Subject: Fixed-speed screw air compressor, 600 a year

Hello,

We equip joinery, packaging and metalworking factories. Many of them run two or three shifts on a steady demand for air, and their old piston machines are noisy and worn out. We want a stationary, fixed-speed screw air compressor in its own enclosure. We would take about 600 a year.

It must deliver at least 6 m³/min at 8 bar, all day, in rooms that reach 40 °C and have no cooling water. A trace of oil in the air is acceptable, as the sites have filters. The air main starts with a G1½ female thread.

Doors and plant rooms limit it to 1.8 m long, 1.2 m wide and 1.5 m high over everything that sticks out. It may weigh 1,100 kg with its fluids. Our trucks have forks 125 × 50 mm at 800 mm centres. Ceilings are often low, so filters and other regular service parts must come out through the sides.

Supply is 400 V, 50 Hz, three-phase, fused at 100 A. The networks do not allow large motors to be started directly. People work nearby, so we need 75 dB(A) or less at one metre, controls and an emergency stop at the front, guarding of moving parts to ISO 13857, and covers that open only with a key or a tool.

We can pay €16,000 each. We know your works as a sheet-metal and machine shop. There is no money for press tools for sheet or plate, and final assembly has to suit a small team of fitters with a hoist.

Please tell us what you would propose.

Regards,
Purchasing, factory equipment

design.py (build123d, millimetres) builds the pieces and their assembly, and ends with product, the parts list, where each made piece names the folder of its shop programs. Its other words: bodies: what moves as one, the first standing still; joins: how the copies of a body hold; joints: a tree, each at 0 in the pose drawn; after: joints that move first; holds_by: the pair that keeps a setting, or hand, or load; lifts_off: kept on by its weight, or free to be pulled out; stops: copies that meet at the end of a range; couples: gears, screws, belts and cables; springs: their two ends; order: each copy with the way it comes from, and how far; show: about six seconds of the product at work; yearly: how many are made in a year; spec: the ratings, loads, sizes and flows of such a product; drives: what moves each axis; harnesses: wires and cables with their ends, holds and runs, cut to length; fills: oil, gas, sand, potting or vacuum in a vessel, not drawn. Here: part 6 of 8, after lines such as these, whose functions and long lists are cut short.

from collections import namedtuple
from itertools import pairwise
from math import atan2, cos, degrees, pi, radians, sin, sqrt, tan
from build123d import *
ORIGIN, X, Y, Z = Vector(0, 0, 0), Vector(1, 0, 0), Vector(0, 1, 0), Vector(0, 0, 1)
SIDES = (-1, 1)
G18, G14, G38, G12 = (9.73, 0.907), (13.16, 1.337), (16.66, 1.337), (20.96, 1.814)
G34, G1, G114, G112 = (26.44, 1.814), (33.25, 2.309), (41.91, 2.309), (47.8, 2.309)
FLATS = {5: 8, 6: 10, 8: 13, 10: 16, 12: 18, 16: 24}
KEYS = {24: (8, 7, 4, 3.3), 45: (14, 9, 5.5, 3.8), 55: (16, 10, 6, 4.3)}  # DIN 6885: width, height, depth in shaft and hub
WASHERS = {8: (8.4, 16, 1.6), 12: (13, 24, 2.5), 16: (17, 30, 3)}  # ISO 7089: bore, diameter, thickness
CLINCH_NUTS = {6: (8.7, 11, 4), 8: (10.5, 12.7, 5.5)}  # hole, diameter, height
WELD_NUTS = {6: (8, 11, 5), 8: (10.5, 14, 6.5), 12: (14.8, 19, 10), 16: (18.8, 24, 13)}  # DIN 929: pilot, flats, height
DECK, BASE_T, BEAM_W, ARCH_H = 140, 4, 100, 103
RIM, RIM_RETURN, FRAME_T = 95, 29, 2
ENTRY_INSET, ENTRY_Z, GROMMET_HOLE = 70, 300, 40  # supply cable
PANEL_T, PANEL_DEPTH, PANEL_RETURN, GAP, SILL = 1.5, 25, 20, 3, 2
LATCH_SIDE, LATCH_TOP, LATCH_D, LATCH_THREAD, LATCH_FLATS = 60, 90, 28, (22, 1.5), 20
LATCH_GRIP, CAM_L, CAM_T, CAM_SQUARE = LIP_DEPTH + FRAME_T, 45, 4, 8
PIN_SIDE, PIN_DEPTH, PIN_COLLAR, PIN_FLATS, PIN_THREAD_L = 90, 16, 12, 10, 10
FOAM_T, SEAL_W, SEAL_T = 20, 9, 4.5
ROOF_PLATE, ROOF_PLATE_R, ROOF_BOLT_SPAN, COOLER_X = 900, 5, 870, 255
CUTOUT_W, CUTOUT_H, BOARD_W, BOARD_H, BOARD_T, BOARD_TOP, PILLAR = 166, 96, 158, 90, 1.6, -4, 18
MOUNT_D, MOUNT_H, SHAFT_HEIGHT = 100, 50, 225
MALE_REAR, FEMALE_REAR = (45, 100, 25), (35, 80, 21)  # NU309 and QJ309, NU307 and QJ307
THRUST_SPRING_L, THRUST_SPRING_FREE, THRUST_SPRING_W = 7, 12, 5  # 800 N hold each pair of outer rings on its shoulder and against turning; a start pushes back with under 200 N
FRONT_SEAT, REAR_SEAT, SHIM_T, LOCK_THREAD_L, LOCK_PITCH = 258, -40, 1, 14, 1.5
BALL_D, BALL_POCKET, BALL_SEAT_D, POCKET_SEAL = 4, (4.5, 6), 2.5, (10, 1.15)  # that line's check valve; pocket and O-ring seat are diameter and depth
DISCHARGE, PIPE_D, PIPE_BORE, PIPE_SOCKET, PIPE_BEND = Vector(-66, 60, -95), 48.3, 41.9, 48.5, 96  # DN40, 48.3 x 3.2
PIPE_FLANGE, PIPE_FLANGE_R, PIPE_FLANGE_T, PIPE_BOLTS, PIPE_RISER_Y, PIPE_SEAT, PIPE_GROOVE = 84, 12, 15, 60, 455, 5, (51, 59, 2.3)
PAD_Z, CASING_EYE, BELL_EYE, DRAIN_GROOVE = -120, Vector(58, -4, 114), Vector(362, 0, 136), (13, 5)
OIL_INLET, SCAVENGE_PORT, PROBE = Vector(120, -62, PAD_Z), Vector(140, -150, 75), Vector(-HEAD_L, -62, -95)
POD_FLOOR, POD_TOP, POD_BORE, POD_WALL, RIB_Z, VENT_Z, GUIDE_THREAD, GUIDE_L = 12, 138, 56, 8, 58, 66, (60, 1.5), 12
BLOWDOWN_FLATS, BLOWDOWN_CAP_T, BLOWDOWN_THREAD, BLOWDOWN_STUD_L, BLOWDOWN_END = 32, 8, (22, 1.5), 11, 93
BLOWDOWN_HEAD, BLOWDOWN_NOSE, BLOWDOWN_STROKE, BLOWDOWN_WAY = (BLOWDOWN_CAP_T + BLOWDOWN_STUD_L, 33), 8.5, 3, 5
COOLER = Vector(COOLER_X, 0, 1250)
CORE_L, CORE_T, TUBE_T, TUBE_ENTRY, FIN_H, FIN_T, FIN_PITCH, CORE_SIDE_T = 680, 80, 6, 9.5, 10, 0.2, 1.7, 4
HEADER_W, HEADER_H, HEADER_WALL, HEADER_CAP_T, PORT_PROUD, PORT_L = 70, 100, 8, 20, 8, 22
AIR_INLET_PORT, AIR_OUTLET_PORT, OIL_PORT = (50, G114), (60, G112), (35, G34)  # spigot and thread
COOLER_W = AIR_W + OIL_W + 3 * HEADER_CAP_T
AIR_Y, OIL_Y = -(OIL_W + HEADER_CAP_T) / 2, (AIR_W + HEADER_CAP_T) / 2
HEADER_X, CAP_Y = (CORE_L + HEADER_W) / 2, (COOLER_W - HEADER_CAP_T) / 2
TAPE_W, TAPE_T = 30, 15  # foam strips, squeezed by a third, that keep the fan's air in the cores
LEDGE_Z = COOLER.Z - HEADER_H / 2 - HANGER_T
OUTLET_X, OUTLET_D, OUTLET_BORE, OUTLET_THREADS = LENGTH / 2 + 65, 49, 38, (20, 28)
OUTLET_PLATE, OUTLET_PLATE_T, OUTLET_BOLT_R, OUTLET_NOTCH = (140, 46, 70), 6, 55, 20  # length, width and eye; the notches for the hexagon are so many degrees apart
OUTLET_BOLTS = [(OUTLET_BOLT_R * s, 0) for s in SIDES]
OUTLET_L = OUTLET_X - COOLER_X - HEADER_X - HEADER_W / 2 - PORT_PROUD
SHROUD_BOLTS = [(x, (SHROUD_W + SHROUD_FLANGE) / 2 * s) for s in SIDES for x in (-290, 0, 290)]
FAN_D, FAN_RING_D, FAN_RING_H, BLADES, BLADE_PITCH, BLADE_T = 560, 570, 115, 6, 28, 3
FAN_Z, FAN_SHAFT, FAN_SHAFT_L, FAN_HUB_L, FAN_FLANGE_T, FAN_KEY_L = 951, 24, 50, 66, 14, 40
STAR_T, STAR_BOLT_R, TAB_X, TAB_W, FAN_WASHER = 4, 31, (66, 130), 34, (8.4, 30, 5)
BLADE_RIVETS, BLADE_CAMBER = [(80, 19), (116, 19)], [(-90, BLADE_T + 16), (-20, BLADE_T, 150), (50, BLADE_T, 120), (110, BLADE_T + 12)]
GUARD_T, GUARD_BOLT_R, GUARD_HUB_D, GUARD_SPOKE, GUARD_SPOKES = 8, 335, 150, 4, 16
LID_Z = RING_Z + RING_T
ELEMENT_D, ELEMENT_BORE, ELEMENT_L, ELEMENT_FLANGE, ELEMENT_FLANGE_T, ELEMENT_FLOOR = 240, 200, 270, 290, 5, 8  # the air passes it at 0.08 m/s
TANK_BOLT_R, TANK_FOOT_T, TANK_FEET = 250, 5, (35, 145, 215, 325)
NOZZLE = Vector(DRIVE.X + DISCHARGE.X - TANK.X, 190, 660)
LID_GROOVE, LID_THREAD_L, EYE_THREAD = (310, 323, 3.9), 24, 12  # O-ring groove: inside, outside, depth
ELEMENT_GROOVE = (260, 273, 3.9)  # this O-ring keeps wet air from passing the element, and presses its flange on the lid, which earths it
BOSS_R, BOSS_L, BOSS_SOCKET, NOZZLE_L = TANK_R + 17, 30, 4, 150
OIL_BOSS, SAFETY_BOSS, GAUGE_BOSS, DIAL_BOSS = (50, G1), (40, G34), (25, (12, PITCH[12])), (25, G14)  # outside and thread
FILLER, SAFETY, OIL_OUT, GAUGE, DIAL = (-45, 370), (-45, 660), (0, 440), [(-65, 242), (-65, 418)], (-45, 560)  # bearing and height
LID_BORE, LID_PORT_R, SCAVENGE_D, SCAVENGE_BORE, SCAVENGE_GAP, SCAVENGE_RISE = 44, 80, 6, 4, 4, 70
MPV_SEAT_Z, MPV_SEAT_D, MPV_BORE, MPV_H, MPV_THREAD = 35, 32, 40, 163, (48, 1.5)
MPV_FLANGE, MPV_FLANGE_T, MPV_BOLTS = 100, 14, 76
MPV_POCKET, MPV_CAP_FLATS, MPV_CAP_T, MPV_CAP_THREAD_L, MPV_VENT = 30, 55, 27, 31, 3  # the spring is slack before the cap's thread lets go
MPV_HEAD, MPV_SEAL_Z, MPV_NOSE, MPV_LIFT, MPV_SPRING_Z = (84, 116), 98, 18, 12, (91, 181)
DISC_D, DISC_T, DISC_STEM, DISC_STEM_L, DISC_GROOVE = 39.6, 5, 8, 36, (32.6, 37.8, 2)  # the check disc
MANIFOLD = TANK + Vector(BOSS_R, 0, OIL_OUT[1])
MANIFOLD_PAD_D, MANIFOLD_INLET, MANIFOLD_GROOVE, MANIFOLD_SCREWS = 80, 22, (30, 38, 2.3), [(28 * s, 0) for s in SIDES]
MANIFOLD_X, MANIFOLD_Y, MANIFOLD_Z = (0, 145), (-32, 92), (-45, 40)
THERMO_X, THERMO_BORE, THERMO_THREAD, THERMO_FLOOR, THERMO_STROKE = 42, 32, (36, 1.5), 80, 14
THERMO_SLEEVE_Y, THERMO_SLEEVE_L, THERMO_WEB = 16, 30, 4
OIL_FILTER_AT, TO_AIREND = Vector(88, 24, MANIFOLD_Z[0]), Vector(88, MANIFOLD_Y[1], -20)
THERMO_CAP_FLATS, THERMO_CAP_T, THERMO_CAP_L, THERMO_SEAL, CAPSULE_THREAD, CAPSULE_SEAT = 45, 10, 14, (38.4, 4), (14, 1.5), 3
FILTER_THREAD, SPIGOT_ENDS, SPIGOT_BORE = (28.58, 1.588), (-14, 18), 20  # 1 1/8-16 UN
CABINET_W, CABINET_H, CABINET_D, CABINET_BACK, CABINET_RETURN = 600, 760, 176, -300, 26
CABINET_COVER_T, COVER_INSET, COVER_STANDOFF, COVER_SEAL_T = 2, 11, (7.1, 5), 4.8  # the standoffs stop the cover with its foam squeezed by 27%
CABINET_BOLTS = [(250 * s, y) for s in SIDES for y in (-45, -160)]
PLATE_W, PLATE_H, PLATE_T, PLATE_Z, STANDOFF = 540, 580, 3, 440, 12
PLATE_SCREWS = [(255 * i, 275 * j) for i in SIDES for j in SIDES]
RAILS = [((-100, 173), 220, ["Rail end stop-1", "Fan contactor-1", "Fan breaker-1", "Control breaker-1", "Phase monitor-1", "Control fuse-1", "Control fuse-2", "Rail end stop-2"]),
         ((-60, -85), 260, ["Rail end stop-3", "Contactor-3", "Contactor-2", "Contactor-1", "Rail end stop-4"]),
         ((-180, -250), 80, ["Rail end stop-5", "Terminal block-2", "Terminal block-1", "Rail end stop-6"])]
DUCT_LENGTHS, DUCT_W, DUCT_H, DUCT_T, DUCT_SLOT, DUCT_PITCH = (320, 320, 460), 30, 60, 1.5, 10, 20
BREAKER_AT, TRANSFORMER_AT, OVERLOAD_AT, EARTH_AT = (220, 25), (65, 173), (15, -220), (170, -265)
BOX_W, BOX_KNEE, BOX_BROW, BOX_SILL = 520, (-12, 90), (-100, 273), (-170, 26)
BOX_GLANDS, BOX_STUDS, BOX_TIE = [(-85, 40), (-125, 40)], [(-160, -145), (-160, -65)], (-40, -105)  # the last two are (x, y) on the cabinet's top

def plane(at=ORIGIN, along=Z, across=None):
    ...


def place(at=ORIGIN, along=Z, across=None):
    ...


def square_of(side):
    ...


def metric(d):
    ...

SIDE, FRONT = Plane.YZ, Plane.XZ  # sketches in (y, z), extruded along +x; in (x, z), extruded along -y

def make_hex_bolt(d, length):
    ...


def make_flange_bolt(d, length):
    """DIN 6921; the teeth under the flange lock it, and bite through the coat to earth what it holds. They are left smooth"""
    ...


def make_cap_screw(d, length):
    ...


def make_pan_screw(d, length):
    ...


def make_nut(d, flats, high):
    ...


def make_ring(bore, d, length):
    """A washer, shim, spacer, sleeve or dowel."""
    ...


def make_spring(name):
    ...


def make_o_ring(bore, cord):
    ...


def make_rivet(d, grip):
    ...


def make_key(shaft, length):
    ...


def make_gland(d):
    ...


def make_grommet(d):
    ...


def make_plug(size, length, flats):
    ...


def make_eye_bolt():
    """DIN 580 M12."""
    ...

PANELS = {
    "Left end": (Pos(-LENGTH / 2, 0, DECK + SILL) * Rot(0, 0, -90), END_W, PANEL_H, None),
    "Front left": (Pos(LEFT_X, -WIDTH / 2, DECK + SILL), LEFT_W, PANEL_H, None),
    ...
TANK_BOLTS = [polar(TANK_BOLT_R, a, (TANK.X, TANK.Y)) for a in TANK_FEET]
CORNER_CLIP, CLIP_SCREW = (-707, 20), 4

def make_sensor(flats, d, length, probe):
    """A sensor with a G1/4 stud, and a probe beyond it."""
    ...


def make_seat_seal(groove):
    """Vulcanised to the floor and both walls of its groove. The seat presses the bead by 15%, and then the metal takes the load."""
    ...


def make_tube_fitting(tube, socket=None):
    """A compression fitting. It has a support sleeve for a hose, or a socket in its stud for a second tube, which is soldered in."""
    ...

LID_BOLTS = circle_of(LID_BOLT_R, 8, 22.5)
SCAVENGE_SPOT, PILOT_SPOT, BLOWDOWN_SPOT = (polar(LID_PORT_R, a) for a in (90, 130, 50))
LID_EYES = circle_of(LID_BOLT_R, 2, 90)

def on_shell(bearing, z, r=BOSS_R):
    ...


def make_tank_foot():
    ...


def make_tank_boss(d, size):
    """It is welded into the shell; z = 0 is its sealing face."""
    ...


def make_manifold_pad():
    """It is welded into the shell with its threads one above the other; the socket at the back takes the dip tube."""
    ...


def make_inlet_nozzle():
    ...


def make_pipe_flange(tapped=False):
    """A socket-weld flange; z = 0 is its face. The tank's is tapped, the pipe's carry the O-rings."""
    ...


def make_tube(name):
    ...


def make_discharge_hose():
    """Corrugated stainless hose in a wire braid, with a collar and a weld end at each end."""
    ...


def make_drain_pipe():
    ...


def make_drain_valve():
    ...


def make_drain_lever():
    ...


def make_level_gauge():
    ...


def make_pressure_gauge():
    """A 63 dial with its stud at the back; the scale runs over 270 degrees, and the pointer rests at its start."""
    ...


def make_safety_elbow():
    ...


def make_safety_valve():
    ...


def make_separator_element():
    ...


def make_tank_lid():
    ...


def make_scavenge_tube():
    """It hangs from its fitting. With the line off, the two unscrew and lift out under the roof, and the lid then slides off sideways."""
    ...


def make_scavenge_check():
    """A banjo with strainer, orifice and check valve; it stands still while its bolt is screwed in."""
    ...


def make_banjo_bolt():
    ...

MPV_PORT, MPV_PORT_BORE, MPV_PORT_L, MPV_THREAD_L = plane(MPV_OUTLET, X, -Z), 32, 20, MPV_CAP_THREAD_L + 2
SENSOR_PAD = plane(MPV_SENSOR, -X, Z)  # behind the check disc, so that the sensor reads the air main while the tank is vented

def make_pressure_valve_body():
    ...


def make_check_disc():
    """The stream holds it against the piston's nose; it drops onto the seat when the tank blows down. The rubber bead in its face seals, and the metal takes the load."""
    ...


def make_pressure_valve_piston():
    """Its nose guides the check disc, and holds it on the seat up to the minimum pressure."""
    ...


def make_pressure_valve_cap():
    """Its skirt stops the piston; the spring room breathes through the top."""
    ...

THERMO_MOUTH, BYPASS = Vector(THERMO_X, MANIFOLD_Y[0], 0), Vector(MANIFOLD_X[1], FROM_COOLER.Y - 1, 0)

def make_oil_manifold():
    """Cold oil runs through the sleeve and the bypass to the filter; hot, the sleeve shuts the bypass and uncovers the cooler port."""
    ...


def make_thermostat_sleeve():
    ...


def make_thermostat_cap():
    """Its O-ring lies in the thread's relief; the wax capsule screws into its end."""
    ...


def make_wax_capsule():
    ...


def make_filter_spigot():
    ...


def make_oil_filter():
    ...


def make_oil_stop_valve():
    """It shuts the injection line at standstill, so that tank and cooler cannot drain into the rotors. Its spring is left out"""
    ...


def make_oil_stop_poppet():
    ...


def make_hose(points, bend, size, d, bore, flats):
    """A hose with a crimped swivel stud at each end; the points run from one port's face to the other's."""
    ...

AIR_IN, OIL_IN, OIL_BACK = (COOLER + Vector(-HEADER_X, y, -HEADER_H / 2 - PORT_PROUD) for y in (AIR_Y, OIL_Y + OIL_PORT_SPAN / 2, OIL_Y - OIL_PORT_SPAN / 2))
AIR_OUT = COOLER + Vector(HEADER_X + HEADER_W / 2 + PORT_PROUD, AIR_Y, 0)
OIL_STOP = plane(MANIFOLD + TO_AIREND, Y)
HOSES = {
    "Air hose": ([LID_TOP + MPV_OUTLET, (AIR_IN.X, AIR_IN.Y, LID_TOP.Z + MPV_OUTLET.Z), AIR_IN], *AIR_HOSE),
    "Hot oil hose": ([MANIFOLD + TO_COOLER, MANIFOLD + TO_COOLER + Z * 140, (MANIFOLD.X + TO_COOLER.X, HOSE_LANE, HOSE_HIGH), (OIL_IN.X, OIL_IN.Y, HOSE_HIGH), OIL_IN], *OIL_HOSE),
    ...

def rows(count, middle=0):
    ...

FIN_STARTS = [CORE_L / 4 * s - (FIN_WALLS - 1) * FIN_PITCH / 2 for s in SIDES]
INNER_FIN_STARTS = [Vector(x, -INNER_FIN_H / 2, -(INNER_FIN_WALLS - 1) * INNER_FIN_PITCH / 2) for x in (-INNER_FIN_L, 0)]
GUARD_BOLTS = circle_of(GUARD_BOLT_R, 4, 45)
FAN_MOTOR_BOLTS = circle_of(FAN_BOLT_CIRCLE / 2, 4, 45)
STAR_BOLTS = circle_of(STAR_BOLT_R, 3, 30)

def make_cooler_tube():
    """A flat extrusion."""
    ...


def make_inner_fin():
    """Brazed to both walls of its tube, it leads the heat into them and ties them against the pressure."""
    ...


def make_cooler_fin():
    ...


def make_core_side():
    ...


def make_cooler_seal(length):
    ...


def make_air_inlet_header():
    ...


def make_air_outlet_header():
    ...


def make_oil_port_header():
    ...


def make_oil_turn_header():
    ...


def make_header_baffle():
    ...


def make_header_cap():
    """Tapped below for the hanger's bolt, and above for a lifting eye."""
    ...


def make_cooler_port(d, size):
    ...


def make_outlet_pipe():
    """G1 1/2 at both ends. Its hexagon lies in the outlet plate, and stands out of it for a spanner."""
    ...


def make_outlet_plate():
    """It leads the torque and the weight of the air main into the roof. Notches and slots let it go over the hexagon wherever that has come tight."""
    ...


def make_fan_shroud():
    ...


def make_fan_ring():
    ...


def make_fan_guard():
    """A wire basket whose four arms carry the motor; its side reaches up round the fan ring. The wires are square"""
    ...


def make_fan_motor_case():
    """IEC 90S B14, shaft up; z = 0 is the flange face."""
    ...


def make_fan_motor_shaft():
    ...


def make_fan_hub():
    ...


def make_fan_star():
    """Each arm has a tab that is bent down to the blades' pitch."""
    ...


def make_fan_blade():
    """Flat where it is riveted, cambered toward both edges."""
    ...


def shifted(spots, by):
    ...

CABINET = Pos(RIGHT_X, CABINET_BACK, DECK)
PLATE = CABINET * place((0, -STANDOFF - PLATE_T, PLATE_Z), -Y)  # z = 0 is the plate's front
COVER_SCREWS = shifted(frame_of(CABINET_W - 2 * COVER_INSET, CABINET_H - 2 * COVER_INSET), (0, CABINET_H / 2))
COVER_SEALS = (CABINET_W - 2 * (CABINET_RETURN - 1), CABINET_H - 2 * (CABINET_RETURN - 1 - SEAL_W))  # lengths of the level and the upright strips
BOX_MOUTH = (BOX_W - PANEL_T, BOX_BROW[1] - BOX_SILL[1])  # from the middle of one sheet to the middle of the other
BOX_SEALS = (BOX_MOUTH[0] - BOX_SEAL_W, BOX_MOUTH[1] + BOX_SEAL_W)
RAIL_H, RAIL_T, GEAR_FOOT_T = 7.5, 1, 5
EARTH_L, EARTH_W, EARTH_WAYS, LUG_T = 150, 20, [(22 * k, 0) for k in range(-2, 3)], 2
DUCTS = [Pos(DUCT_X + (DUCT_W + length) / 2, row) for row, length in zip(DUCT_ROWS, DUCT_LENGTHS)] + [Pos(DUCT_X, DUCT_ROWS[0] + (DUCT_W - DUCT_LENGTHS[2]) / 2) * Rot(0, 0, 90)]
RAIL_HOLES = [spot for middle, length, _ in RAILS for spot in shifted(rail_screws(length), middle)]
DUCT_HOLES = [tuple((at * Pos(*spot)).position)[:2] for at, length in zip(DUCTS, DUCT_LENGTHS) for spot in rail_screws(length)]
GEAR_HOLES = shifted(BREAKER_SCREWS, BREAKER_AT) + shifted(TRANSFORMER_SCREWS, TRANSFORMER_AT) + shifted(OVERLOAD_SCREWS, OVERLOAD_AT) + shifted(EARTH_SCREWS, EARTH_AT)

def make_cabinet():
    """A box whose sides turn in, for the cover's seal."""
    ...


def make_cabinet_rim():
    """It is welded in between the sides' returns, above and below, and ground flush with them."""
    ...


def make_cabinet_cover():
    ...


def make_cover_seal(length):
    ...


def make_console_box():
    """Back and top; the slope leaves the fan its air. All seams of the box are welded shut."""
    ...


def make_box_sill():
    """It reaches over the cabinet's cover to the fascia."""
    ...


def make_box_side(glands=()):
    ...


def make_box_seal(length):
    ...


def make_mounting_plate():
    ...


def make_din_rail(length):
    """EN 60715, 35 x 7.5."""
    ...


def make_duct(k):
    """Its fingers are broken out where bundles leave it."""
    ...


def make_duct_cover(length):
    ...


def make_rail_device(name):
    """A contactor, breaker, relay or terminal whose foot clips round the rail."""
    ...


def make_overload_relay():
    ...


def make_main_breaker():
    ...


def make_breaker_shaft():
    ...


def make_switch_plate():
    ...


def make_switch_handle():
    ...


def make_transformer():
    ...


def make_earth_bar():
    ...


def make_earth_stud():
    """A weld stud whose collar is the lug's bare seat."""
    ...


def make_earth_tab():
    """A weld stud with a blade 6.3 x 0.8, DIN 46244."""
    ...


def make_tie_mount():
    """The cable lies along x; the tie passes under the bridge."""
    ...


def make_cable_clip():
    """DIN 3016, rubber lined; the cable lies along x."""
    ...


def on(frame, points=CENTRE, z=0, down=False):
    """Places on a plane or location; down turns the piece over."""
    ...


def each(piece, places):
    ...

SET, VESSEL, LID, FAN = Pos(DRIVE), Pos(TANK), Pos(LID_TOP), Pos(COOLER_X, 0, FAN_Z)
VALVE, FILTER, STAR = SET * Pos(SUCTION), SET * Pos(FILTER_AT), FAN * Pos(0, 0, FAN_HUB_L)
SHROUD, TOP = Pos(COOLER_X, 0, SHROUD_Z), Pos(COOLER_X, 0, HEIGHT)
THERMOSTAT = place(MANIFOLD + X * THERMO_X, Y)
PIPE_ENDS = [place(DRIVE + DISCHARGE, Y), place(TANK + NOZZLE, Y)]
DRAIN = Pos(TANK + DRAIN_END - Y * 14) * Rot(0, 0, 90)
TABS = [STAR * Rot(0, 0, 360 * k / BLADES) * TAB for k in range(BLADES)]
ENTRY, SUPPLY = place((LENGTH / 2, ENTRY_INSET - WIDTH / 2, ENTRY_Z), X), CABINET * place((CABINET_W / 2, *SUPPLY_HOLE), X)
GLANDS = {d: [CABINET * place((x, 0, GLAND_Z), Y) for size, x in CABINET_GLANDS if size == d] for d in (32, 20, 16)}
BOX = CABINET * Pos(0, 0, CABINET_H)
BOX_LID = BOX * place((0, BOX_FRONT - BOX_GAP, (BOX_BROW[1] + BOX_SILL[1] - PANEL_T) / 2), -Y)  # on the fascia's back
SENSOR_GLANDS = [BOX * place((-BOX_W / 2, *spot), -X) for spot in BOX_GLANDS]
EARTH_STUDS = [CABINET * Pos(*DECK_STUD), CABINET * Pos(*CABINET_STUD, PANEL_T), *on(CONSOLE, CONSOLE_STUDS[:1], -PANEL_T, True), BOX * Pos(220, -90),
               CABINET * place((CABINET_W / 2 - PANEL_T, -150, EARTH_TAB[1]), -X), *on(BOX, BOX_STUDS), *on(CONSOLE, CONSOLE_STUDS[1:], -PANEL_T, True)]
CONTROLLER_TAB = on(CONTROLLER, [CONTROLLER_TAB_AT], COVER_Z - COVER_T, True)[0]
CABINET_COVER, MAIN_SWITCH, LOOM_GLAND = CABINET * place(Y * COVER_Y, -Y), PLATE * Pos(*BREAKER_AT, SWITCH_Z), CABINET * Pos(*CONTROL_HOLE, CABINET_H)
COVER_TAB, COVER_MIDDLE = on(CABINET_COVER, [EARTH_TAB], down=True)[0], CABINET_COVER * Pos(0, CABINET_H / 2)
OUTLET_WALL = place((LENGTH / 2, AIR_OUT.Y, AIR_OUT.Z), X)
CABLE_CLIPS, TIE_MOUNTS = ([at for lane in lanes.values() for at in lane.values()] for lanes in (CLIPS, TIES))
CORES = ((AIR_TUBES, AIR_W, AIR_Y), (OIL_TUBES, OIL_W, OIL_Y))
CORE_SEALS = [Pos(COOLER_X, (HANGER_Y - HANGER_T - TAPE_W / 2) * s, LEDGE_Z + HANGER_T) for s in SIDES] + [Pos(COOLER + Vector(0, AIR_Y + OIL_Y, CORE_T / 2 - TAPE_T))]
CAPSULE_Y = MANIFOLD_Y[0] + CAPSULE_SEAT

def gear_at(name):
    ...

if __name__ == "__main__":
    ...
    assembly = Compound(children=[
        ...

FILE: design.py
        *each(make_tank_foot(), [VESSEL * Rot(0, 0, a) for a in TANK_FEET]),  # Tank foot
        *each(make_ring(*WASHERS[12]), on(Plane.XY, TANK_BOLTS, DECK + TANK_FOOT_T)),  # Tank washer
        *each(make_hex_bolt(12, 25), on(Plane.XY, TANK_BOLTS, DECK + TANK_FOOT_T + WASHERS[12][2])),  # Tank bolt
        VESSEL * on_shell(*FILLER).location * make_tank_boss(*OIL_BOSS),  # Oil boss-1
        VESSEL * on_shell(*OIL_OUT).location * make_manifold_pad(),  # Manifold pad-1
        VESSEL * on_shell(*SAFETY).location * make_tank_boss(*SAFETY_BOSS),  # Safety boss-1
        *each(make_tank_boss(*GAUGE_BOSS), [VESSEL * on_shell(*spot).location for spot in GAUGE]),  # Gauge boss
        VESSEL * on_shell(*DIAL).location * make_tank_boss(*DIAL_BOSS),  # Dial boss-1
        VESSEL * on_shell(*DIAL).location * make_pressure_gauge(),  # Pressure gauge-1
        VESSEL * place(NOZZLE - Y * PIPE_SEAT, -Y) * make_inlet_nozzle(),  # Tank nozzle-1
        VESSEL * place(NOZZLE, -Y) * make_pipe_flange(tapped=True),  # Nozzle flange-1
        VESSEL * make_tube("Dip tube"),  # Dip tube-1
        VESSEL * make_drain_pipe(),  # Drain pipe-1
        DRAIN * make_drain_valve(),  # Drain valve-1
        DRAIN * make_drain_lever(),  # Drain lever-1
        DRAIN * place(X * -28, -X) * make_plug(G12, 12, 19),  # Drain plug-1
        VESSEL * on_shell(*FILLER).location * make_plug(G1, 16, 27),  # Filler plug-1
        VESSEL * on_shell(*GAUGE[0]).location * make_level_gauge(),  # Level gauge-1
        *each(make_hex_bolt(12, 35), [VESSEL * on_shell(*spot, BOSS_R + 20).location for spot in GAUGE]),  # Gauge bolt
        VESSEL * on_shell(*SAFETY).location * make_safety_elbow(),  # Safety elbow-1
        VESSEL * on_shell(*SAFETY).location * place((30, 0, 30), X) * make_safety_valve(),  # Safety valve-1
        VESSEL * Pos(0, 0, LID_Z - ELEMENT_FLANGE_T - ELEMENT_GROOVE[2] / 2) * make_o_ring(ELEMENT_GROOVE[0], 5),  # Element O-ring-1
        VESSEL * Pos(0, 0, LID_Z) * make_separator_element(),  # Separator element-1
        VESSEL * Pos(0, 0, LID_Z - 1.95) * make_o_ring(LID_GROOVE[0], 5),  # Lid O-ring-1
        VESSEL * Pos(0, 0, LID_Z) * make_tank_lid(),  # Tank lid-1
        *each(make_ring(*WASHERS[16]), on(LID, LID_BOLTS)),  # Lid washer
        *each(make_hex_bolt(16, 45), on(LID, LID_BOLTS, WASHERS[16][2])),  # Lid bolt
        *each(make_eye_bolt(), on(LID, LID_EYES) + [SET * Pos(CASING_EYE), SET * Pos(BELL_EYE)]),  # Eye bolt
        LID * Pos(*SCAVENGE_SPOT) * make_tube_fitting(SCAVENGE_D, SCAVENGE_D + 0.1),  # Scavenge fitting-1
        LID * Pos(*SCAVENGE_SPOT) * make_scavenge_tube(),  # Scavenge tube-1
        LID * make_tube("Scavenge line"),  # Scavenge line-1
        SET * Pos(SCAVENGE_PORT) * make_scavenge_check(),  # Scavenge check-1
        SET * place(SCAVENGE_PORT, -Y) * make_banjo_bolt(),  # Banjo bolt-1
        SET * Pos(DISCHARGE) * make_tube("Discharge pipe"),  # Discharge pipe-1
        SET * Pos(DISCHARGE) * make_discharge_hose(),  # Discharge hose-1
        *each(make_pipe_flange(), PIPE_ENDS),  # Pipe flange
        *each(make_o_ring(52, 3), [at * Pos(0, 0, 1.15) for at in PIPE_ENDS]),  # Pipe O-ring
        *each(make_cap_screw(10, 30), [spot for at in PIPE_ENDS for spot in on(at, square_of(PIPE_BOLTS), PIPE_FLANGE_T)]),  # Pipe screw
        LID * make_pressure_valve_body(),  # Pressure valve body-1
        LID * Pos(0, 0, -PIPE_GROOVE[2] / 2) * make_o_ring(52, 3),  # Valve flange O-ring-1
        *each(make_cap_screw(10, 25), on(LID, square_of(MPV_BOLTS), MPV_FLANGE_T)),  # Pressure valve screw
        LID * SENSOR_PAD.location * make_sensor(22, 22, 60, 1),  # Pressure sensor-1
        LID * Pos(0, 0, MPV_SEAT_Z) * make_check_disc(),  # Check disc-1
        LID * place(Z * MPV_SEAT_Z, -Z) * make_seat_seal(DISC_GROOVE),  # Check disc seal-1
        LID * Pos(0, 0, MPV_SEAT_Z + DISC_T) * make_spring("Check spring"),  # Check spring-1
        LID * make_pressure_valve_piston(),  # Pressure valve piston-1
        LID * Pos(0, 0, MPV_SEAL_Z) * make_o_ring(34.5, 3),  # Pressure valve O-ring-1
        LID * Pos(0, 0, MPV_SPRING_Z[0]) * make_spring("Pressure valve spring"),  # Pressure valve spring-1
        LID * make_pressure_valve_cap(),  # Pressure valve cap-1

        place(MANIFOLD - X * (MANIFOLD_GROOVE[2] / 2), X) * make_o_ring(31, 3),  # Manifold O-ring-1
        Pos(MANIFOLD) * make_oil_manifold(),  # Oil manifold-1
        *each(make_cap_screw(10, 160), on(plane(MANIFOLD, X, Z), MANIFOLD_SCREWS, MANIFOLD_X[1])),  # Manifold screw
        OIL_STOP.location * make_oil_stop_valve(),  # Oil stop valve-1
        OIL_STOP.location * make_oil_stop_poppet(),  # Oil stop poppet-1
        *each(make_thermostat_sleeve(), on(THERMOSTAT, z=THERMO_SLEEVE_Y)),  # Thermostat sleeve
        *each(make_spring("Thermostat spring"), on(THERMOSTAT, z=THERMO_SLEEVE_Y + THERMO_WEB)),  # Thermostat spring
        *each(make_thermostat_cap(), on(THERMOSTAT, z=MANIFOLD_Y[0], down=True)),  # Thermostat cap
        *each(make_o_ring(33, 3), on(THERMOSTAT, z=MANIFOLD_Y[0] + THERMO_SEAL[1] / 2)),  # Thermostat O-ring
        *each(make_wax_capsule(), on(THERMOSTAT, z=CAPSULE_Y)),  # Wax capsule
        *each(make_ring(0, 5, THERMO_SLEEVE_Y - CAPSULE_Y - 10), on(THERMOSTAT, z=CAPSULE_Y + 10)),  # Wax pin
        place(MANIFOLD + BYPASS, X) * make_plug(G38, 11, 17),  # Bypass plug-1
        place(MANIFOLD + OIL_FILTER_AT, -Z) * make_filter_spigot(),  # Filter spigot-1
        place(MANIFOLD + OIL_FILTER_AT, -Z) * make_oil_filter(),  # Oil filter-1
        make_hose(*HOSES["Air hose"]),  # Air hose-1
        make_hose(*HOSES["Hot oil hose"]),  # Hot oil hose-1
        make_hose(*HOSES["Cool oil hose"]),  # Cool oil hose-1
        make_hose(*HOSES["Injection hose"]),  # Injection hose-1

        *each(make_cooler_tube(), [Pos(COOLER + Y * y) for n, _, middle in CORES for y in rows(n, middle)]),  # Cooler tube
        *each(make_inner_fin(), [place(COOLER + Y * y + start, Y, Z) for n, _, middle in CORES for y in rows(n, middle) for start in INNER_FIN_STARTS]),  # Inner fin
        *each(make_cooler_fin(), [place(COOLER + Vector(x, y - FIN_H / 2, CORE_T / 2), Y) for n, _, middle in CORES for y in rows(n + 1, middle) for x in FIN_STARTS]),  # Cooler fin
        *each(make_core_side(), [Pos(COOLER + Y * (middle + (w - CORE_SIDE_T) / 2 * s)) for _, w, middle in CORES for s in SIDES]),  # Core side
        Pos(COOLER + Vector(-HEADER_X, AIR_Y)) * make_air_inlet_header(),  # Air inlet header-1
        Pos(COOLER + Vector(HEADER_X, AIR_Y)) * Rot(0, 0, 180) * make_air_outlet_header(),  # Air outlet header-1
        Pos(COOLER + Vector(-HEADER_X, OIL_Y)) * make_oil_port_header(),  # Oil port header-1
        Pos(COOLER + Vector(HEADER_X, OIL_Y)) * Rot(0, 0, 180) * make_oil_turn_header(),  # Oil turn header-1
        Pos(COOLER + Vector(-HEADER_X, OIL_Y)) * make_header_baffle(),  # Header baffle-1
        *each(make_header_cap(), [Pos(COOLER + Vector(HEADER_X * s, y)) for s in SIDES for y in (-CAP_Y, AIR_Y + OIL_Y, CAP_Y)]),  # Header cap
        place(AIR_IN, -Z) * make_cooler_port(*AIR_INLET_PORT),  # Air inlet port-1
        place(AIR_OUT, X) * make_cooler_port(*AIR_OUTLET_PORT),  # Air outlet port-1
        *each(make_cooler_port(*OIL_PORT), [place(OIL_IN, -Z), place(OIL_BACK, -Z)]),  # Oil port
        *each(make_hex_bolt(8, 20), on(Pos(COOLER_X, 0, LEDGE_Z), [(HEADER_X * i, CAP_Y * j) for i in SIDES for j in SIDES], down=True)),  # Cooler bolt
        *each(make_cooler_seal(CORE_L), CORE_SEALS),  # Core seal
        *each(make_cooler_seal(COOLER_W), [TOP * place(X * ((CORE_L + TAPE_W) / 2 * s), -Z, Y) for s in SIDES]),  # Header seal
        place(AIR_OUT, X) * make_outlet_pipe(),  # Outlet pipe-1
        OUTLET_WALL * make_outlet_plate(),  # Outlet plate-1
        *each(make_ring(*WASHERS[12]), on(OUTLET_WALL, OUTLET_BOLTS, OUTLET_PLATE_T)),  # Outlet washer
        *each(make_hex_bolt(12, 25), on(OUTLET_WALL, OUTLET_BOLTS, OUTLET_PLATE_T + WASHERS[12][2])),  # Outlet bolt
        SHROUD * make_fan_shroud(),  # Fan shroud-1
        SHROUD * make_fan_ring(),  # Fan ring-1
        *each(make_hex_bolt(6, 10), on(Pos(COOLER_X, 0, LEDGE_Z), SHROUD_BOLTS, -FRAME_T, True)),  # Shroud bolt
        FAN * make_fan_guard(),  # Fan guard-1
        *each(make_hex_bolt(8, 16), on(SHROUD, GUARD_BOLTS, -4, True)),  # Guard bolt
        FAN * make_fan_motor_case(),  # Fan motor case-1
        FAN * make_fan_motor_shaft(),  # Fan motor shaft-1
        *each(make_hex_bolt(8, 20), on(FAN, FAN_MOTOR_BOLTS, GUARD_T)),  # Fan motor bolt
        FAN * place((0, FAN_SHAFT / 2 - KEYS[FAN_SHAFT][2], FAN_SHAFT_L / 2), Y, Z) * make_key(FAN_SHAFT, FAN_KEY_L),  # Fan key-1
        FAN * make_fan_hub(),  # Fan hub-1
        STAR * make_fan_star(),  # Fan star-1
        *each(make_fan_blade(), TABS),  # Fan blade
        *each(make_rivet(5, BLADE_T + STAR_T), [spot for tab in TABS for spot in on(tab, BLADE_RIVETS, BLADE_T)]),  # Blade rivet
        *each(make_hex_bolt(6, 16), on(STAR, STAR_BOLTS, STAR_T)),  # Star bolt
        STAR * Pos(0, 0, STAR_T) * make_ring(*FAN_WASHER),  # Fan washer-1
        STAR * Pos(0, 0, STAR_T + FAN_WASHER[2]) * make_hex_bolt(8, 40),  # Fan shaft bolt-1

        CABINET * make_cabinet(),  # Cabinet-1
        *each(make_cabinet_rim(), [CABINET * place((0, PANEL_T - CABINET_D, z), -Y, across) for z, across in ((0, X), (CABINET_H, -X))]),  # Cabinet rim
        BOX * make_console_box(),  # Console box-1
        BOX * make_box_sill(),  # Box sill-1
        BOX * SIDE.offset(-BOX_W / 2).location * make_box_side(BOX_GLANDS),  # Left box side-1
        BOX * SIDE.offset(BOX_W / 2 - PANEL_T).location * make_box_side(),  # Right box side-1
        *each(make_box_seal(BOX_SEALS[0]), [BOX_LID * Pos(0, BOX_MOUTH[1] / 2 * s) for s in SIDES]),  # Level box seal
        *each(make_box_seal(BOX_SEALS[1]), [BOX_LID * Pos(BOX_MOUTH[0] / 2 * s, 0) * Rot(0, 0, 90) for s in SIDES]),  # Upright box seal
        *each(make_hex_bolt(8, 16), on(CABINET, CABINET_BOLTS, PANEL_T)),  # Cabinet bolt
        *each(make_ring(5, *COVER_STANDOFF), on(CABINET_COVER, COVER_SCREWS, -COVER_STANDOFF[1])),  # Cover standoff
        CABINET_COVER * make_cabinet_cover(),  # Cabinet cover-1
        *each(make_cover_seal(COVER_SEALS[0]), [COVER_MIDDLE * Pos(0, (COVER_SEALS[1] - SEAL_W) / 2 * s) for s in SIDES]),  # Level cover seal
        *each(make_cover_seal(COVER_SEALS[1]), [COVER_MIDDLE * Pos((COVER_SEALS[0] + SEAL_W) / 2 * s, 0) * Rot(0, 0, 90) for s in SIDES]),  # Upright cover seal
        *each(make_flange_bolt(5, 10), on(CABINET_COVER, COVER_SCREWS, CABINET_COVER_T)),  # Cabinet cover screw
        MAIN_SWITCH * make_switch_plate(),  # Switch plate-1

        MAIN_SWITCH * make_switch_handle(),  # Switch handle-1
        MAIN_SWITCH * Pos(0, 0, -CABINET_COVER_T - 6) * make_nut(22, 27, 6),  # Switch nut-1
        *each(make_ring(6, CLINCH_NUTS[6][0], STANDOFF), on(PLATE, PLATE_SCREWS, -PLATE_T - STANDOFF)),  # Plate standoff
        PLATE * make_mounting_plate(),  # Mounting plate-1
        *each(make_hex_bolt(6, 10), on(PLATE, PLATE_SCREWS)),  # Plate bolt
        PLATE * Pos(*RAILS[0][0]) * make_din_rail(RAILS[0][1]),  # Control rail-1
        PLATE * Pos(*RAILS[1][0]) * make_din_rail(RAILS[1][1]),  # DIN rail-1
        PLATE * Pos(*RAILS[2][0]) * make_din_rail(RAILS[2][1]),  # Terminal rail-1
        PLATE * DUCTS[0] * make_duct(0),  # Upper duct-1
        PLATE * DUCTS[1] * make_duct(1),  # Lower duct-1
        PLATE * DUCTS[2] * make_duct(2),  # Upright duct-1
        *each(make_duct_cover(DUCT_LENGTHS[0]), [PLATE * at * Pos(0, 0, DUCT_H) for at in DUCTS[:2]]),  # Duct cover
        PLATE * DUCTS[2] * Pos(0, 0, DUCT_H) * make_duct_cover(DUCT_LENGTHS[2]),  # Upright duct cover-1
        *each(make_pan_screw(5, 10), on(PLATE, RAIL_HOLES, RAIL_T) + on(PLATE, DUCT_HOLES, DUCT_T) + on(PLATE, GEAR_HOLES, GEAR_FOOT_T)),  # Switchgear screw
        *each(make_rail_device("Contactor"), gear_at("Contactor")),  # Contactor
        *each(make_rail_device("Fan contactor"), gear_at("Fan contactor")),  # Fan contactor
        *each(make_rail_device("Fan breaker"), gear_at("Fan breaker")),  # Fan breaker
        *each(make_rail_device("Control breaker"), gear_at("Control breaker")),  # Control breaker
        *each(make_rail_device("Phase monitor"), gear_at("Phase monitor")),  # Phase monitor
        *each(make_rail_device("Control fuse"), gear_at("Control fuse")),  # Control fuse
        *each(make_rail_device("Terminal block"), gear_at("Terminal block")),  # Terminal block
        *each(make_rail_device("Rail end stop"), gear_at("Rail end stop")),  # Rail end stop
        PLATE * Pos(*BREAKER_AT) * make_main_breaker(),  # Main breaker-1
        PLATE * Pos(*BREAKER_AT) * make_breaker_shaft(),  # Breaker shaft-1
        PLATE * Pos(*OVERLOAD_AT) * make_overload_relay(),  # Overload relay-1
        PLATE * Pos(*TRANSFORMER_AT) * make_transformer(),  # Control transformer-1
        PLATE * Pos(*EARTH_AT) * make_earth_bar(),  # Earth bar-1
        *each(make_hex_bolt(6, 12), on(PLATE, shifted(EARTH_WAYS, EARTH_AT), GEAR_FOOT_T + LUG_T)),  # Earth bolt
        *each(make_earth_stud(), EARTH_STUDS),  # Earth stud
        *each(make_nut(6, FLATS[6], 5.2), [at * Pos(0, 0, 3 + LUG_T) for at in EARTH_STUDS]),  # Earth nut
        *each(make_earth_tab(), [COVER_TAB, CONTROLLER_TAB]),  # Earth tab
        *each(make_tie_mount(), TIE_MOUNTS),  # Tie mount
        *each(make_cable_clip(), CABLE_CLIPS),  # Cable clip
        *each(make_pan_screw(CLIP_SCREW, 6), [at * Pos(0, 0, 1.5) for at in CABLE_CLIPS]),  # Clip bolt
        SUPPLY * make_gland(50),  # Gland M50-1
        *each(make_nut(50, 56, 6), on(SUPPLY, z=-PANEL_T, down=True)),  # Gland nut M50
        *each(make_gland(32), GLANDS[32]),  # Gland M32
        *each(make_nut(32, 36, 5), [at * Pos(0, 0, -PANEL_T - 5) for at in GLANDS[32]]),  # Gland nut M32
        *each(make_gland(20), GLANDS[20]),  # Gland M20
        *each(make_nut(20, 24, 5), [at * Pos(0, 0, -PANEL_T - 5) for at in GLANDS[20]]),  # Gland nut M20
        *each(make_gland(16), GLANDS[16] + SENSOR_GLANDS),  # Gland M16
        *each(make_nut(16, 20, 5), [at * Pos(0, 0, -PANEL_T - 5) for at in GLANDS[16] + SENSOR_GLANDS]),  # Gland nut M16
        LOOM_GLAND * make_gland(25),  # Gland M25-1
        LOOM_GLAND * Pos(0, 0, -PANEL_T - 5) * make_nut(25, 29, 5),  # Gland nut M25-1
        ENTRY * make_grommet(GROMMET_HOLE),  # Grommet-1
    ])


# ======== The product


BLACK, ORANGE, GREY, BLUE = "#111116 paint", "#f0603f paint", "#4a4f55 paint", "#27508c paint"


def made(material, finish, **more):
    return {"material": material, "finish": finish, **more}


def bought(name, finish=None, grams=None, *threads, **more):
    given = {"bought": name, "finish": finish, "grams": grams, "threads": list(threads), **more}
    return {word: value for word, value in given.items() if value}


def thread(male, size, start, end, frame=Plane.XY):
    return {"male": male, "d": size[0], "pitch": size[1], "from": frame.offset(start).origin, "to": frame.offset(end).origin}


def hose_threads(name):
    points, _, size, *_ = HOSES[name]
    return [thread(True, size, -15, 0, plane(a, (Vector(b) - a).normalized())) for a, b in (points[:2], points[:-3:-1])]


def some(name, last, first=1, step=1):
    return [f"{name}-{k}" for k in range(first, last + 1, step)]


def one(*names):
    return [f"{name}-1" for name in names]


def joined(how, host, *guests):
    return [[guest, host, how] for group in guests for guest in ([group] if isinstance(group, str) else group)]


def put(copies, way=None, travel=None, **more):
    step = {"put": [copies] if isinstance(copies, str) else copies, **more}
    return step if way is None else {**step, "from": way, "travel": travel}


def singly(copies, way, travel):
    return [put(copy, way, travel) for copy in copies]


def group(name, first, *steps):
    return {"group": name, "steps": [put(first), *steps]}


def normal(at):
    return Plane(at).z_dir


# Bearings: the rotor, the casing that the outer ring is pressed into, grams
BEARINGS = {"NU210": ("Male", "Rotor casing-1", 490), "NU207": ("Female", "Rotor casing-1", 300), "NU309": ("Male", "Discharge casing-1", 900),
            "NU307": ("Female", "Discharge casing-1", 480), "QJ309": ("Male", None, 1050), "QJ307": ("Female", None, 570)}
O_RINGS = {"Seal cover": "85x3", "Plug": "67x3", "Piston": "50.5x3", "Stem": "15.5x2.5", "Inlet cover": "144.5x3", "Lid": "310x5", "Pipe": "52x3",
           "Pressure valve": "34.5x3", "Thermostat": "33x3", "Suction": "112x3", "Blowdown": "13x3", "Recovery": "7x1.5", "Element": "260x5",
           "Feed": "12x2", "Valve flange": "52x3", "Manifold": "31x3"}
FASTENERS = {
    "Roof plate bolt": "ISO4017 M8x16", "Fascia nut": "CLINCH M6", "Hanger nut": "CLINCH M6", "Controller screw": "ISO7045 M3x6",
    "Bezel insert": "INSERT M3x4", "Coupling guard bolt": "ISO4017 M6x10", "Recovery plug": "ISO4026 M6x6",
    "Casing dowel": "ISO2338 10x24", "Casing screw": "ISO4762 M12x40", "End cover screw": "ISO4762 M10x35", "Seal cover screw": "ISO4762 M8x35",
    "Gallery plug": "ISO4026 M12x12", "Feed plug": "ISO4026 M8x8", "Hub set screw": "ISO4026 M10x16", "Bell screw": "ISO4762 M16x40", "Motor bolt": "ISO4017 M16x45",
    "Foot bolt": "ISO4017 M12x25", "Mount washer": "ISO7089 M16", "Mount nut": "ISO4032 M16", "Inlet bolt": "ISO4017 M12x35",
    "Inlet cover screw": "ISO4762 M8x30", "Solenoid screw": "ISO4762 M4x30", "Bracket bolt": "ISO4017 M8x16", "Tank bolt": "ISO4017 M12x25", "Lid bolt": "ISO4017 M16x45",
    "Pipe screw": "ISO4762 M10x30", "Cooler bolt": "ISO4017 M8x20", "Shroud bolt": "ISO4017 M6x10", "Guard bolt": "ISO4017 M8x16", "Fan motor bolt": "ISO4017 M8x20",
    "Blade rivet": "RIVET 5x7", "Star bolt": "ISO4017 M6x16", "Fan shaft bolt": "ISO4017 M8x40", "Cabinet bolt": "ISO4017 M8x16", "Plate standoff": "STANDOFF M6x12",
    "Plate bolt": "ISO4017 M6x10", "Switchgear screw": "ISO7045 M5x10", "Earth bolt": "ISO4017 M6x12", "Earth nut": "ISO4032 M6", "Clip bolt": "ISO7045 M4x6",
    "Roof plate washer": "ISO7089 M8", "Inlet washer": "ISO7089 M12", "Tank washer": "ISO7089 M12", "Motor washer": "ISO7089 M16", "Lid washer": "ISO7089 M16",
    "Pressure valve screw": "ISO4762 M10x25", "Manifold screw": "ISO4762 M10x160", "Outlet bolt": "ISO4017 M12x25", "Outlet washer": "ISO7089 M12", "Cover standoff": "STANDOFF M5x5",
}
MOTOR = "induction motor IEC 225M B35, 45 kW, 2970 rpm, 400/690 V, 82 A, IP55"
FAN_MOTOR = "induction motor IEC 90S B14, 1.1 kW, 1420 rpm, 400 V, 2.6 A, IP55"
LATCH, STOP_UNIT = "keyed quarter-turn latch with finger pull, grip 30", "emergency stop switch 22 mm, mushroom 40, turn to release"
WAX, BALL_VALVE = "wax thermostatic actuator 71 C, stroke 14 and 3 of overtravel, stud M14x1.5", "ball valve G1/2 PN40"
OIL_CHECK = "spring-loaded check valve G3/4 with FKM seat, opens at 0.5 bar, 16 bar, 150 C"
BREAKER = "moulded-case circuit breaker and isolator 125 A, 400 V, with terminal shrouds, rotary operator and shaft 8 square"
HANDLE = "door-coupled rotary handle for shaft 8 square, IP65, padlockable, frees the door only at off"
GLAND_COUNTS = {50: 1, 25: 1, **{d: len(places) for d, places in GLANDS.items()}}

MADE = {
    **{name: made("mild steel S235", BLACK) for name in ("Deck", "Front beam", "Rear beam", "Base end", "Cross member", "Fork tunnel", "Corner plate", "Middle plate", "Cooler hanger", "Airend foot", "Filter bracket")},
    **{name: made("steel DC01", BLACK) for name in ("Corner post", "Entry post", "Middle post", "Roof", "Roof corner", "Fan shroud", "Fan ring")},
    **{name: made("steel DC01", ORANGE) for name in ("Roof plate", "Fascia", "Console", *(f"{panel} panel" for panel in PANELS))},
    **{name: made("foam", "dark grey foam") for name in ("Long seal", "Short seal", *(f"{panel} lining" for panel in PANELS))},
    "Panel pin": made("cold-heading steel C10C", "zinc steel", threads=[thread(True, metric(6), -PIN_THREAD_L, 0)]),
    "Latch cam": made("mild steel S235", "zinc steel"),
    "Controller bezel": made("ABS V0", "#23232b plastic"),
    "Controller overlay": made("PET", "#cfe0f5 plastic"),
    "Keypad": made("silicone", "#9cc6ee plastic"),
    "Controller board": made("FR4", "green"),
    "Controller cover": made("galvanised steel DX51D", "zinc steel"),
    **{name: made("cast iron", GREY) for name in ("Rotor casing", "Discharge casing", "End cover", "Seal cover", "Bell housing")},
    **{name: made("steel C45", "steel", threads=[thread(True, (d, LOCK_PITCH), REAR_SEAT - 2 * width - LOCK_THREAD_L, REAR_SEAT - 2 * width - 1, SIDE)])
       for name, (d, _, width) in (("Male rotor", MALE_REAR), ("Female rotor", FEMALE_REAR))},
    "Bearing plug": made("steel C45", "steel"),
    **{name: made("steel C45", "blackened steel") for name in ("Rotor hub", "Motor hub")},
    "Coupling guard": made("galvanised steel DX51D", "zinc steel"),
    "Coupling spider": made("rubber PU", "#c0281e plastic"),
    "Inlet body": made("aluminium A356", "aluminium", threads=[thread(False, GUIDE_THREAD, POD_TOP - GUIDE_L - 1, POD_TOP)]),
    "Inlet cover": made("aluminium A356", "aluminium"),
    "Stem guide": made("brass C360", "brass", threads=[thread(True, GUIDE_THREAD, -GUIDE_L, 0)]),
    "Inlet piston": made("stainless steel 303", "stainless steel"),
    "Poppet": made("aluminium 6061-T6", "aluminium"),
    **{name: made("spring steel", "steel") for name in ("Inlet spring", "Pressure valve spring", "Thermostat spring")},
    **{name: made("pressure vessel steel P355", GREY) for name in ("Tank shell", "Tank head", "Tank ring")},
    "Tank lid": made("pressure vessel steel P355", GREY),
    **{name: made("mild steel S235", GREY) for name in ("Tank foot", "Tank nozzle", "Nozzle flange", "Drain pipe", "Discharge pipe", "Pipe flange")},
    **{name: made("mild steel S235", GREY, threads=[thread(False, size, BOSS_SOCKET - BOSS_L, 0)]) for name, (_, size) in (("Oil boss", OIL_BOSS), ("Safety boss", SAFETY_BOSS), ("Gauge boss", GAUGE_BOSS))},
    **{name: made("mild steel S235", "steel") for name in ("Swirl skirt", "Dip tube")},
    "Scavenge tube": made("stainless steel 304", "stainless steel"),
    "Pressure valve body": made("aluminium A356", "aluminium", threads=[thread(False, MPV_THREAD, MPV_H - MPV_THREAD_L, MPV_H)]),
    "Pressure valve piston": made("brass C360", "brass"),
    "Pressure valve cap": made("aluminium 6061-T6", "aluminium", threads=[thread(True, MPV_THREAD, MPV_H - MPV_CAP_THREAD_L, MPV_H)]),
    "Oil manifold": made("aluminium 6061-T6", "aluminium", threads=[thread(False, THERMO_THREAD, 0, 15, plane((THERMO_X, MANIFOLD_Y[0], 0), Y)), thread(False, FILTER_THREAD, 0, 14, plane(OIL_FILTER_AT))]),
    "Thermostat sleeve": made("brass C360", "brass"),
    "Thermostat cap": made("brass C360", "brass", threads=[thread(True, THERMO_THREAD, -THERMO_CAP_L, 0)]),
    "Filter spigot": made("free-cutting steel 11SMnPb30", "zinc steel", threads=[thread(True, FILTER_THREAD, *SPIGOT_ENDS)]),
    "Cooler fin": made("aluminium 3003 brazing sheet", "aluminium"),
    "Core side": made("aluminium 3003-H14", "aluminium"),
    **{name: made("aluminium 6063-T6", "aluminium") for name in ("Cooler tube", "Air inlet header", "Air outlet header", "Oil port header", "Oil turn header")},
    **{name: made("aluminium 6061-T6", "aluminium") for name in ("Header baffle", "Header cap", "Air inlet port", "Oil port", "Fan hub")},
    "Air outlet port": made("aluminium 6061-T6", "aluminium", threads=[thread(False, G112, -PORT_L, 0)]),
    "Outlet pipe": made("mild steel S235", "zinc steel", threads=[thread(True, G112, -OUTLET_THREADS[0], 0), thread(True, G112, OUTLET_L - OUTLET_THREADS[1], OUTLET_L)]),
    "Fan star": made("aluminium 5052-H32", "aluminium"),
    "Fan blade": made("PP-GF30", "black plastic"),
    "Cabinet": made("steel DC01", "light grey paint"),
    "Mounting plate": made("galvanised steel DX51D", "zinc steel"),
    "Earth bar": made("copper", "copper"),
    "Dial boss": made("mild steel S235", GREY, threads=[thread(False, G14, BOSS_SOCKET - BOSS_L, 0)]),
    **{name: made("stainless steel 303", "stainless steel") for name in ("Check disc", "Blowdown piston")},
    **{name: made("stainless steel 304", "stainless steel") for name in ("Check spring", "Blowdown spring")},
    "Blowdown body": made("brass C360", "brass", threads=[thread(False, BLOWDOWN_THREAD, BLOWDOWN_CAP_T, BLOWDOWN_HEAD[0] + 1)]),
    "Blowdown cap": made("brass C360", "brass", threads=[thread(True, G14, -BLOWDOWN_STUD_L, 0), thread(True, BLOWDOWN_THREAD, BLOWDOWN_CAP_T, BLOWDOWN_HEAD[0])]),
    "Intake baffle": made("steel DC01", ORANGE),
    **{name: made("foam", "dark grey foam") for name in ("Baffle lining", "Roof lining", "Core seal", "Header seal")},
    **{name: made("spring steel", "steel") for name in ("Bleed reed", "Poppet spring")},
    "Poppet bush": made("brass C360", "brass"),
    "Lantern ring": made("aluminium 6061-T6", "aluminium"),
    "Manifold pad": made("mild steel S235", GREY),
    "Outlet plate": made("mild steel S235", "zinc steel"),
    **{name: made("steel DC01", "light grey paint") for name in ("Cabinet cover", "Cabinet rim")},
    **{name: made("foam", "dark grey foam") for name in ("Level cover seal", "Upright cover seal", "Level box seal", "Upright box seal", "Bezel gasket")},
    **{name: made("steel DC01", "light grey paint") for name in ("Console box", "Box sill", "Left box side", "Right box side")},
    "Screen window": made("PET", "clear"),
    **{name: made("rubber FKM", "black rubber") for name in ("Poppet seal", "Check disc seal")},
    "Inner inlet spring": made("spring steel", "steel"),
    "Scavenge line": made("stainless steel 304", "stainless steel"),
    "Inner fin": made("aluminium 3003 brazing sheet", "aluminium"),
}

BOUGHT = {
    **{name: bought(size) for name, size in FASTENERS.items()},
    **{f"{name} O-ring": bought(f"ORING {size}", material="rubber FKM") for name, size in O_RINGS.items()},
    **{f"Weld nut M{d}": bought(f"weld nut DIN 929 M{d}", "steel", None, thread(False, metric(d), -1, high)) for d, (_, _, high) in WELD_NUTS.items()},
    "Outlet nut": bought("weld nut DIN 929 M12", "steel", None, thread(False, metric(12), -1, WELD_NUTS[12][2])),
    "Clinch nut": bought("self-clinching nut M8 for hole 10.5", "zinc steel", None, thread(False, metric(8), -0.9, CLINCH_NUTS[8][2])),
    **{name: bought(f"serrated flange bolt DIN 6921 M{d}x{length}", "zinc steel", None, thread(True, metric(d), -length, 0))
       for name, d, length in (("Post bolt", 8, 16), ("Cam screw", 5, 10), ("Cabinet cover screw", 5, 10))},
    "Fascia screw": bought("ISO7380 M6x35", "blackened steel"),
    "Fascia spacer": bought("steel spacer 12 x 6.4 x 26.5", "steel"),
    "Latch housing": bought(LATCH, "chrome", 60, thread(True, LATCH_THREAD, 0.2 - LATCH_GRIP, 0)),
    "Latch barrel": bought(LATCH, "chrome", 35, thread(False, metric(5), 0.3 - LATCH_GRIP - CAM_T, 10 - LATCH_GRIP)),
    "Latch nut": bought("back nut M22x1.5", "zinc steel", 8, thread(False, LATCH_THREAD, 0, 4)),
    "Display": bought("graphic LCD module 128 x 64, 5 V, with backlight", "#86cfcb plastic", 70),
    "Light pipe": bought("press-fit light pipe 3 x 9.5", "clear", 0.1, material="PC"),
    "Board pillar": bought("hexagon pillar M3 x 18, male and female", "brass", None, thread(True, metric(3), -5.5, 0), thread(False, metric(3), PILLAR - 8, PILLAR)),
    "Stop legend": bought("emergency stop backing plate 60", "yellow plastic", 4),
    "Stop body": bought(STOP_UNIT, "black plastic", 25, thread(True, (22, 1), -22, 0)),
    "Stop button": bought(STOP_UNIT, "#e23a44 plastic", 15),
    **{name: bought("ring nut M22x1", "black plastic", 3, thread(False, (22, 1), 0, 6)) for name in ("Stop nut", "Switch nut")},
    "Stop contacts": bought("contact block 2 NC, 230 V 6 A, clip-on", "dark grey plastic", 25),
    **{f"{size} {ring}": bought(f"cylindrical roller bearing {size}" if size[0] == "N" else f"four-point contact ball bearing {size}, clearance C2", "steel", grams / 2)
       for size, (_, _, grams) in BEARINGS.items() for ring in ("outer", "inner")},
    "Male shim": bought("ground shim washer 45 x 55 x 1, from a set in steps of 0.01", "steel"),
    "Female shim": bought("ground shim washer 35 x 45 x 1, from a set in steps of 0.01", "steel"),
    **{f"{name} wave spring": bought(f"wave spring with flat ends {d} x {d - 2 * THRUST_SPRING_W}, free length {THRUST_SPRING_FREE}, 800 N at {THRUST_SPRING_L}", "steel", 0.5 * d)
       for name, (_, d, _) in (("Male", MALE_REAR), ("Female", FEMALE_REAR))},
    "Male lock nut": bought("slotted nut with locking insert KMK9, M45x1.5", "steel", 120, thread(False, (45, 1.5), 0, 10)),
    "Female lock nut": bought("slotted nut with locking insert KMK7, M35x1.5", "steel", 70, thread(False, (35, 1.5), 0, 8)),
    "Seal sleeve": bought("hardened inner ring 50 x 55 x 40", "steel"),
    "Lip seal": bought("PTFE lip shaft seal 55 x 72 x 8", "black rubber", 35, material="rubber FKM"),  # a PTFE lip in a rubber-covered steel case
    "Recovery ball": bought(f"BALL {BALL_D}"),
    "Temperature sensor": bought("temperature sensor Pt100, G1/4, M12 plug", "stainless steel", 70, thread(True, G14, -11, 0)),
    "Pressure sensor": bought("pressure sensor 0-16 bar, 4-20 mA, 24 V, G1/4, M12 plug", "stainless steel", 90, thread(True, G14, -11, 0)),
    "Rotor key": bought("parallel key DIN 6885 A 14 x 9 x 56", "steel"),
    "Motor key": bought("parallel key DIN 6885 A 16 x 10 x 56", "steel"),
    "Fan key": bought("parallel key DIN 6885 A 8 x 7 x 40", "steel"),
    "Motor case": bought(MOTOR, BLUE, 284000),
    "Motor shaft": bought(MOTOR, "steel", 13000),
    "Rubber mount": bought("anti-vibration mount 100 x 50, studs M16", "black rubber", 950, thread(True, metric(16), -20, 0), thread(True, metric(16), MOUNT_H, MOUNT_H + 50)),
    "Load solenoid": bought("3/2 solenoid valve 230 V 8 W, 16 bar, FKM, flange mounted, plug with varistor", "black plastic", 220, thread(False, G18, 0, 9, plane((0, -15, 11), Y))),
    "Silencer": bought("sintered bronze silencer G3/8", "bronze", 40, thread(True, G38, -8, 0)),
    "Blowdown fitting": bought("compression fitting G1/4 for tube 10, with support sleeve", "brass", 45, thread(True, G14, -10, 0)),
    "Pilot fitting": bought("compression fitting G1/8 for tube 6, with support sleeve", "brass", 20, thread(True, G18, -8, 0)),
    "Scavenge fitting": bought("compression fitting G1/8 for tube 6, with a solder socket in its stud", "brass", 20, thread(True, G18, -8, 0)),
    "Scavenge check": bought("banjo check valve G1/8 with strainer, 1 mm orifice and seal rings, compression fitting for tube 6", "brass", 90),
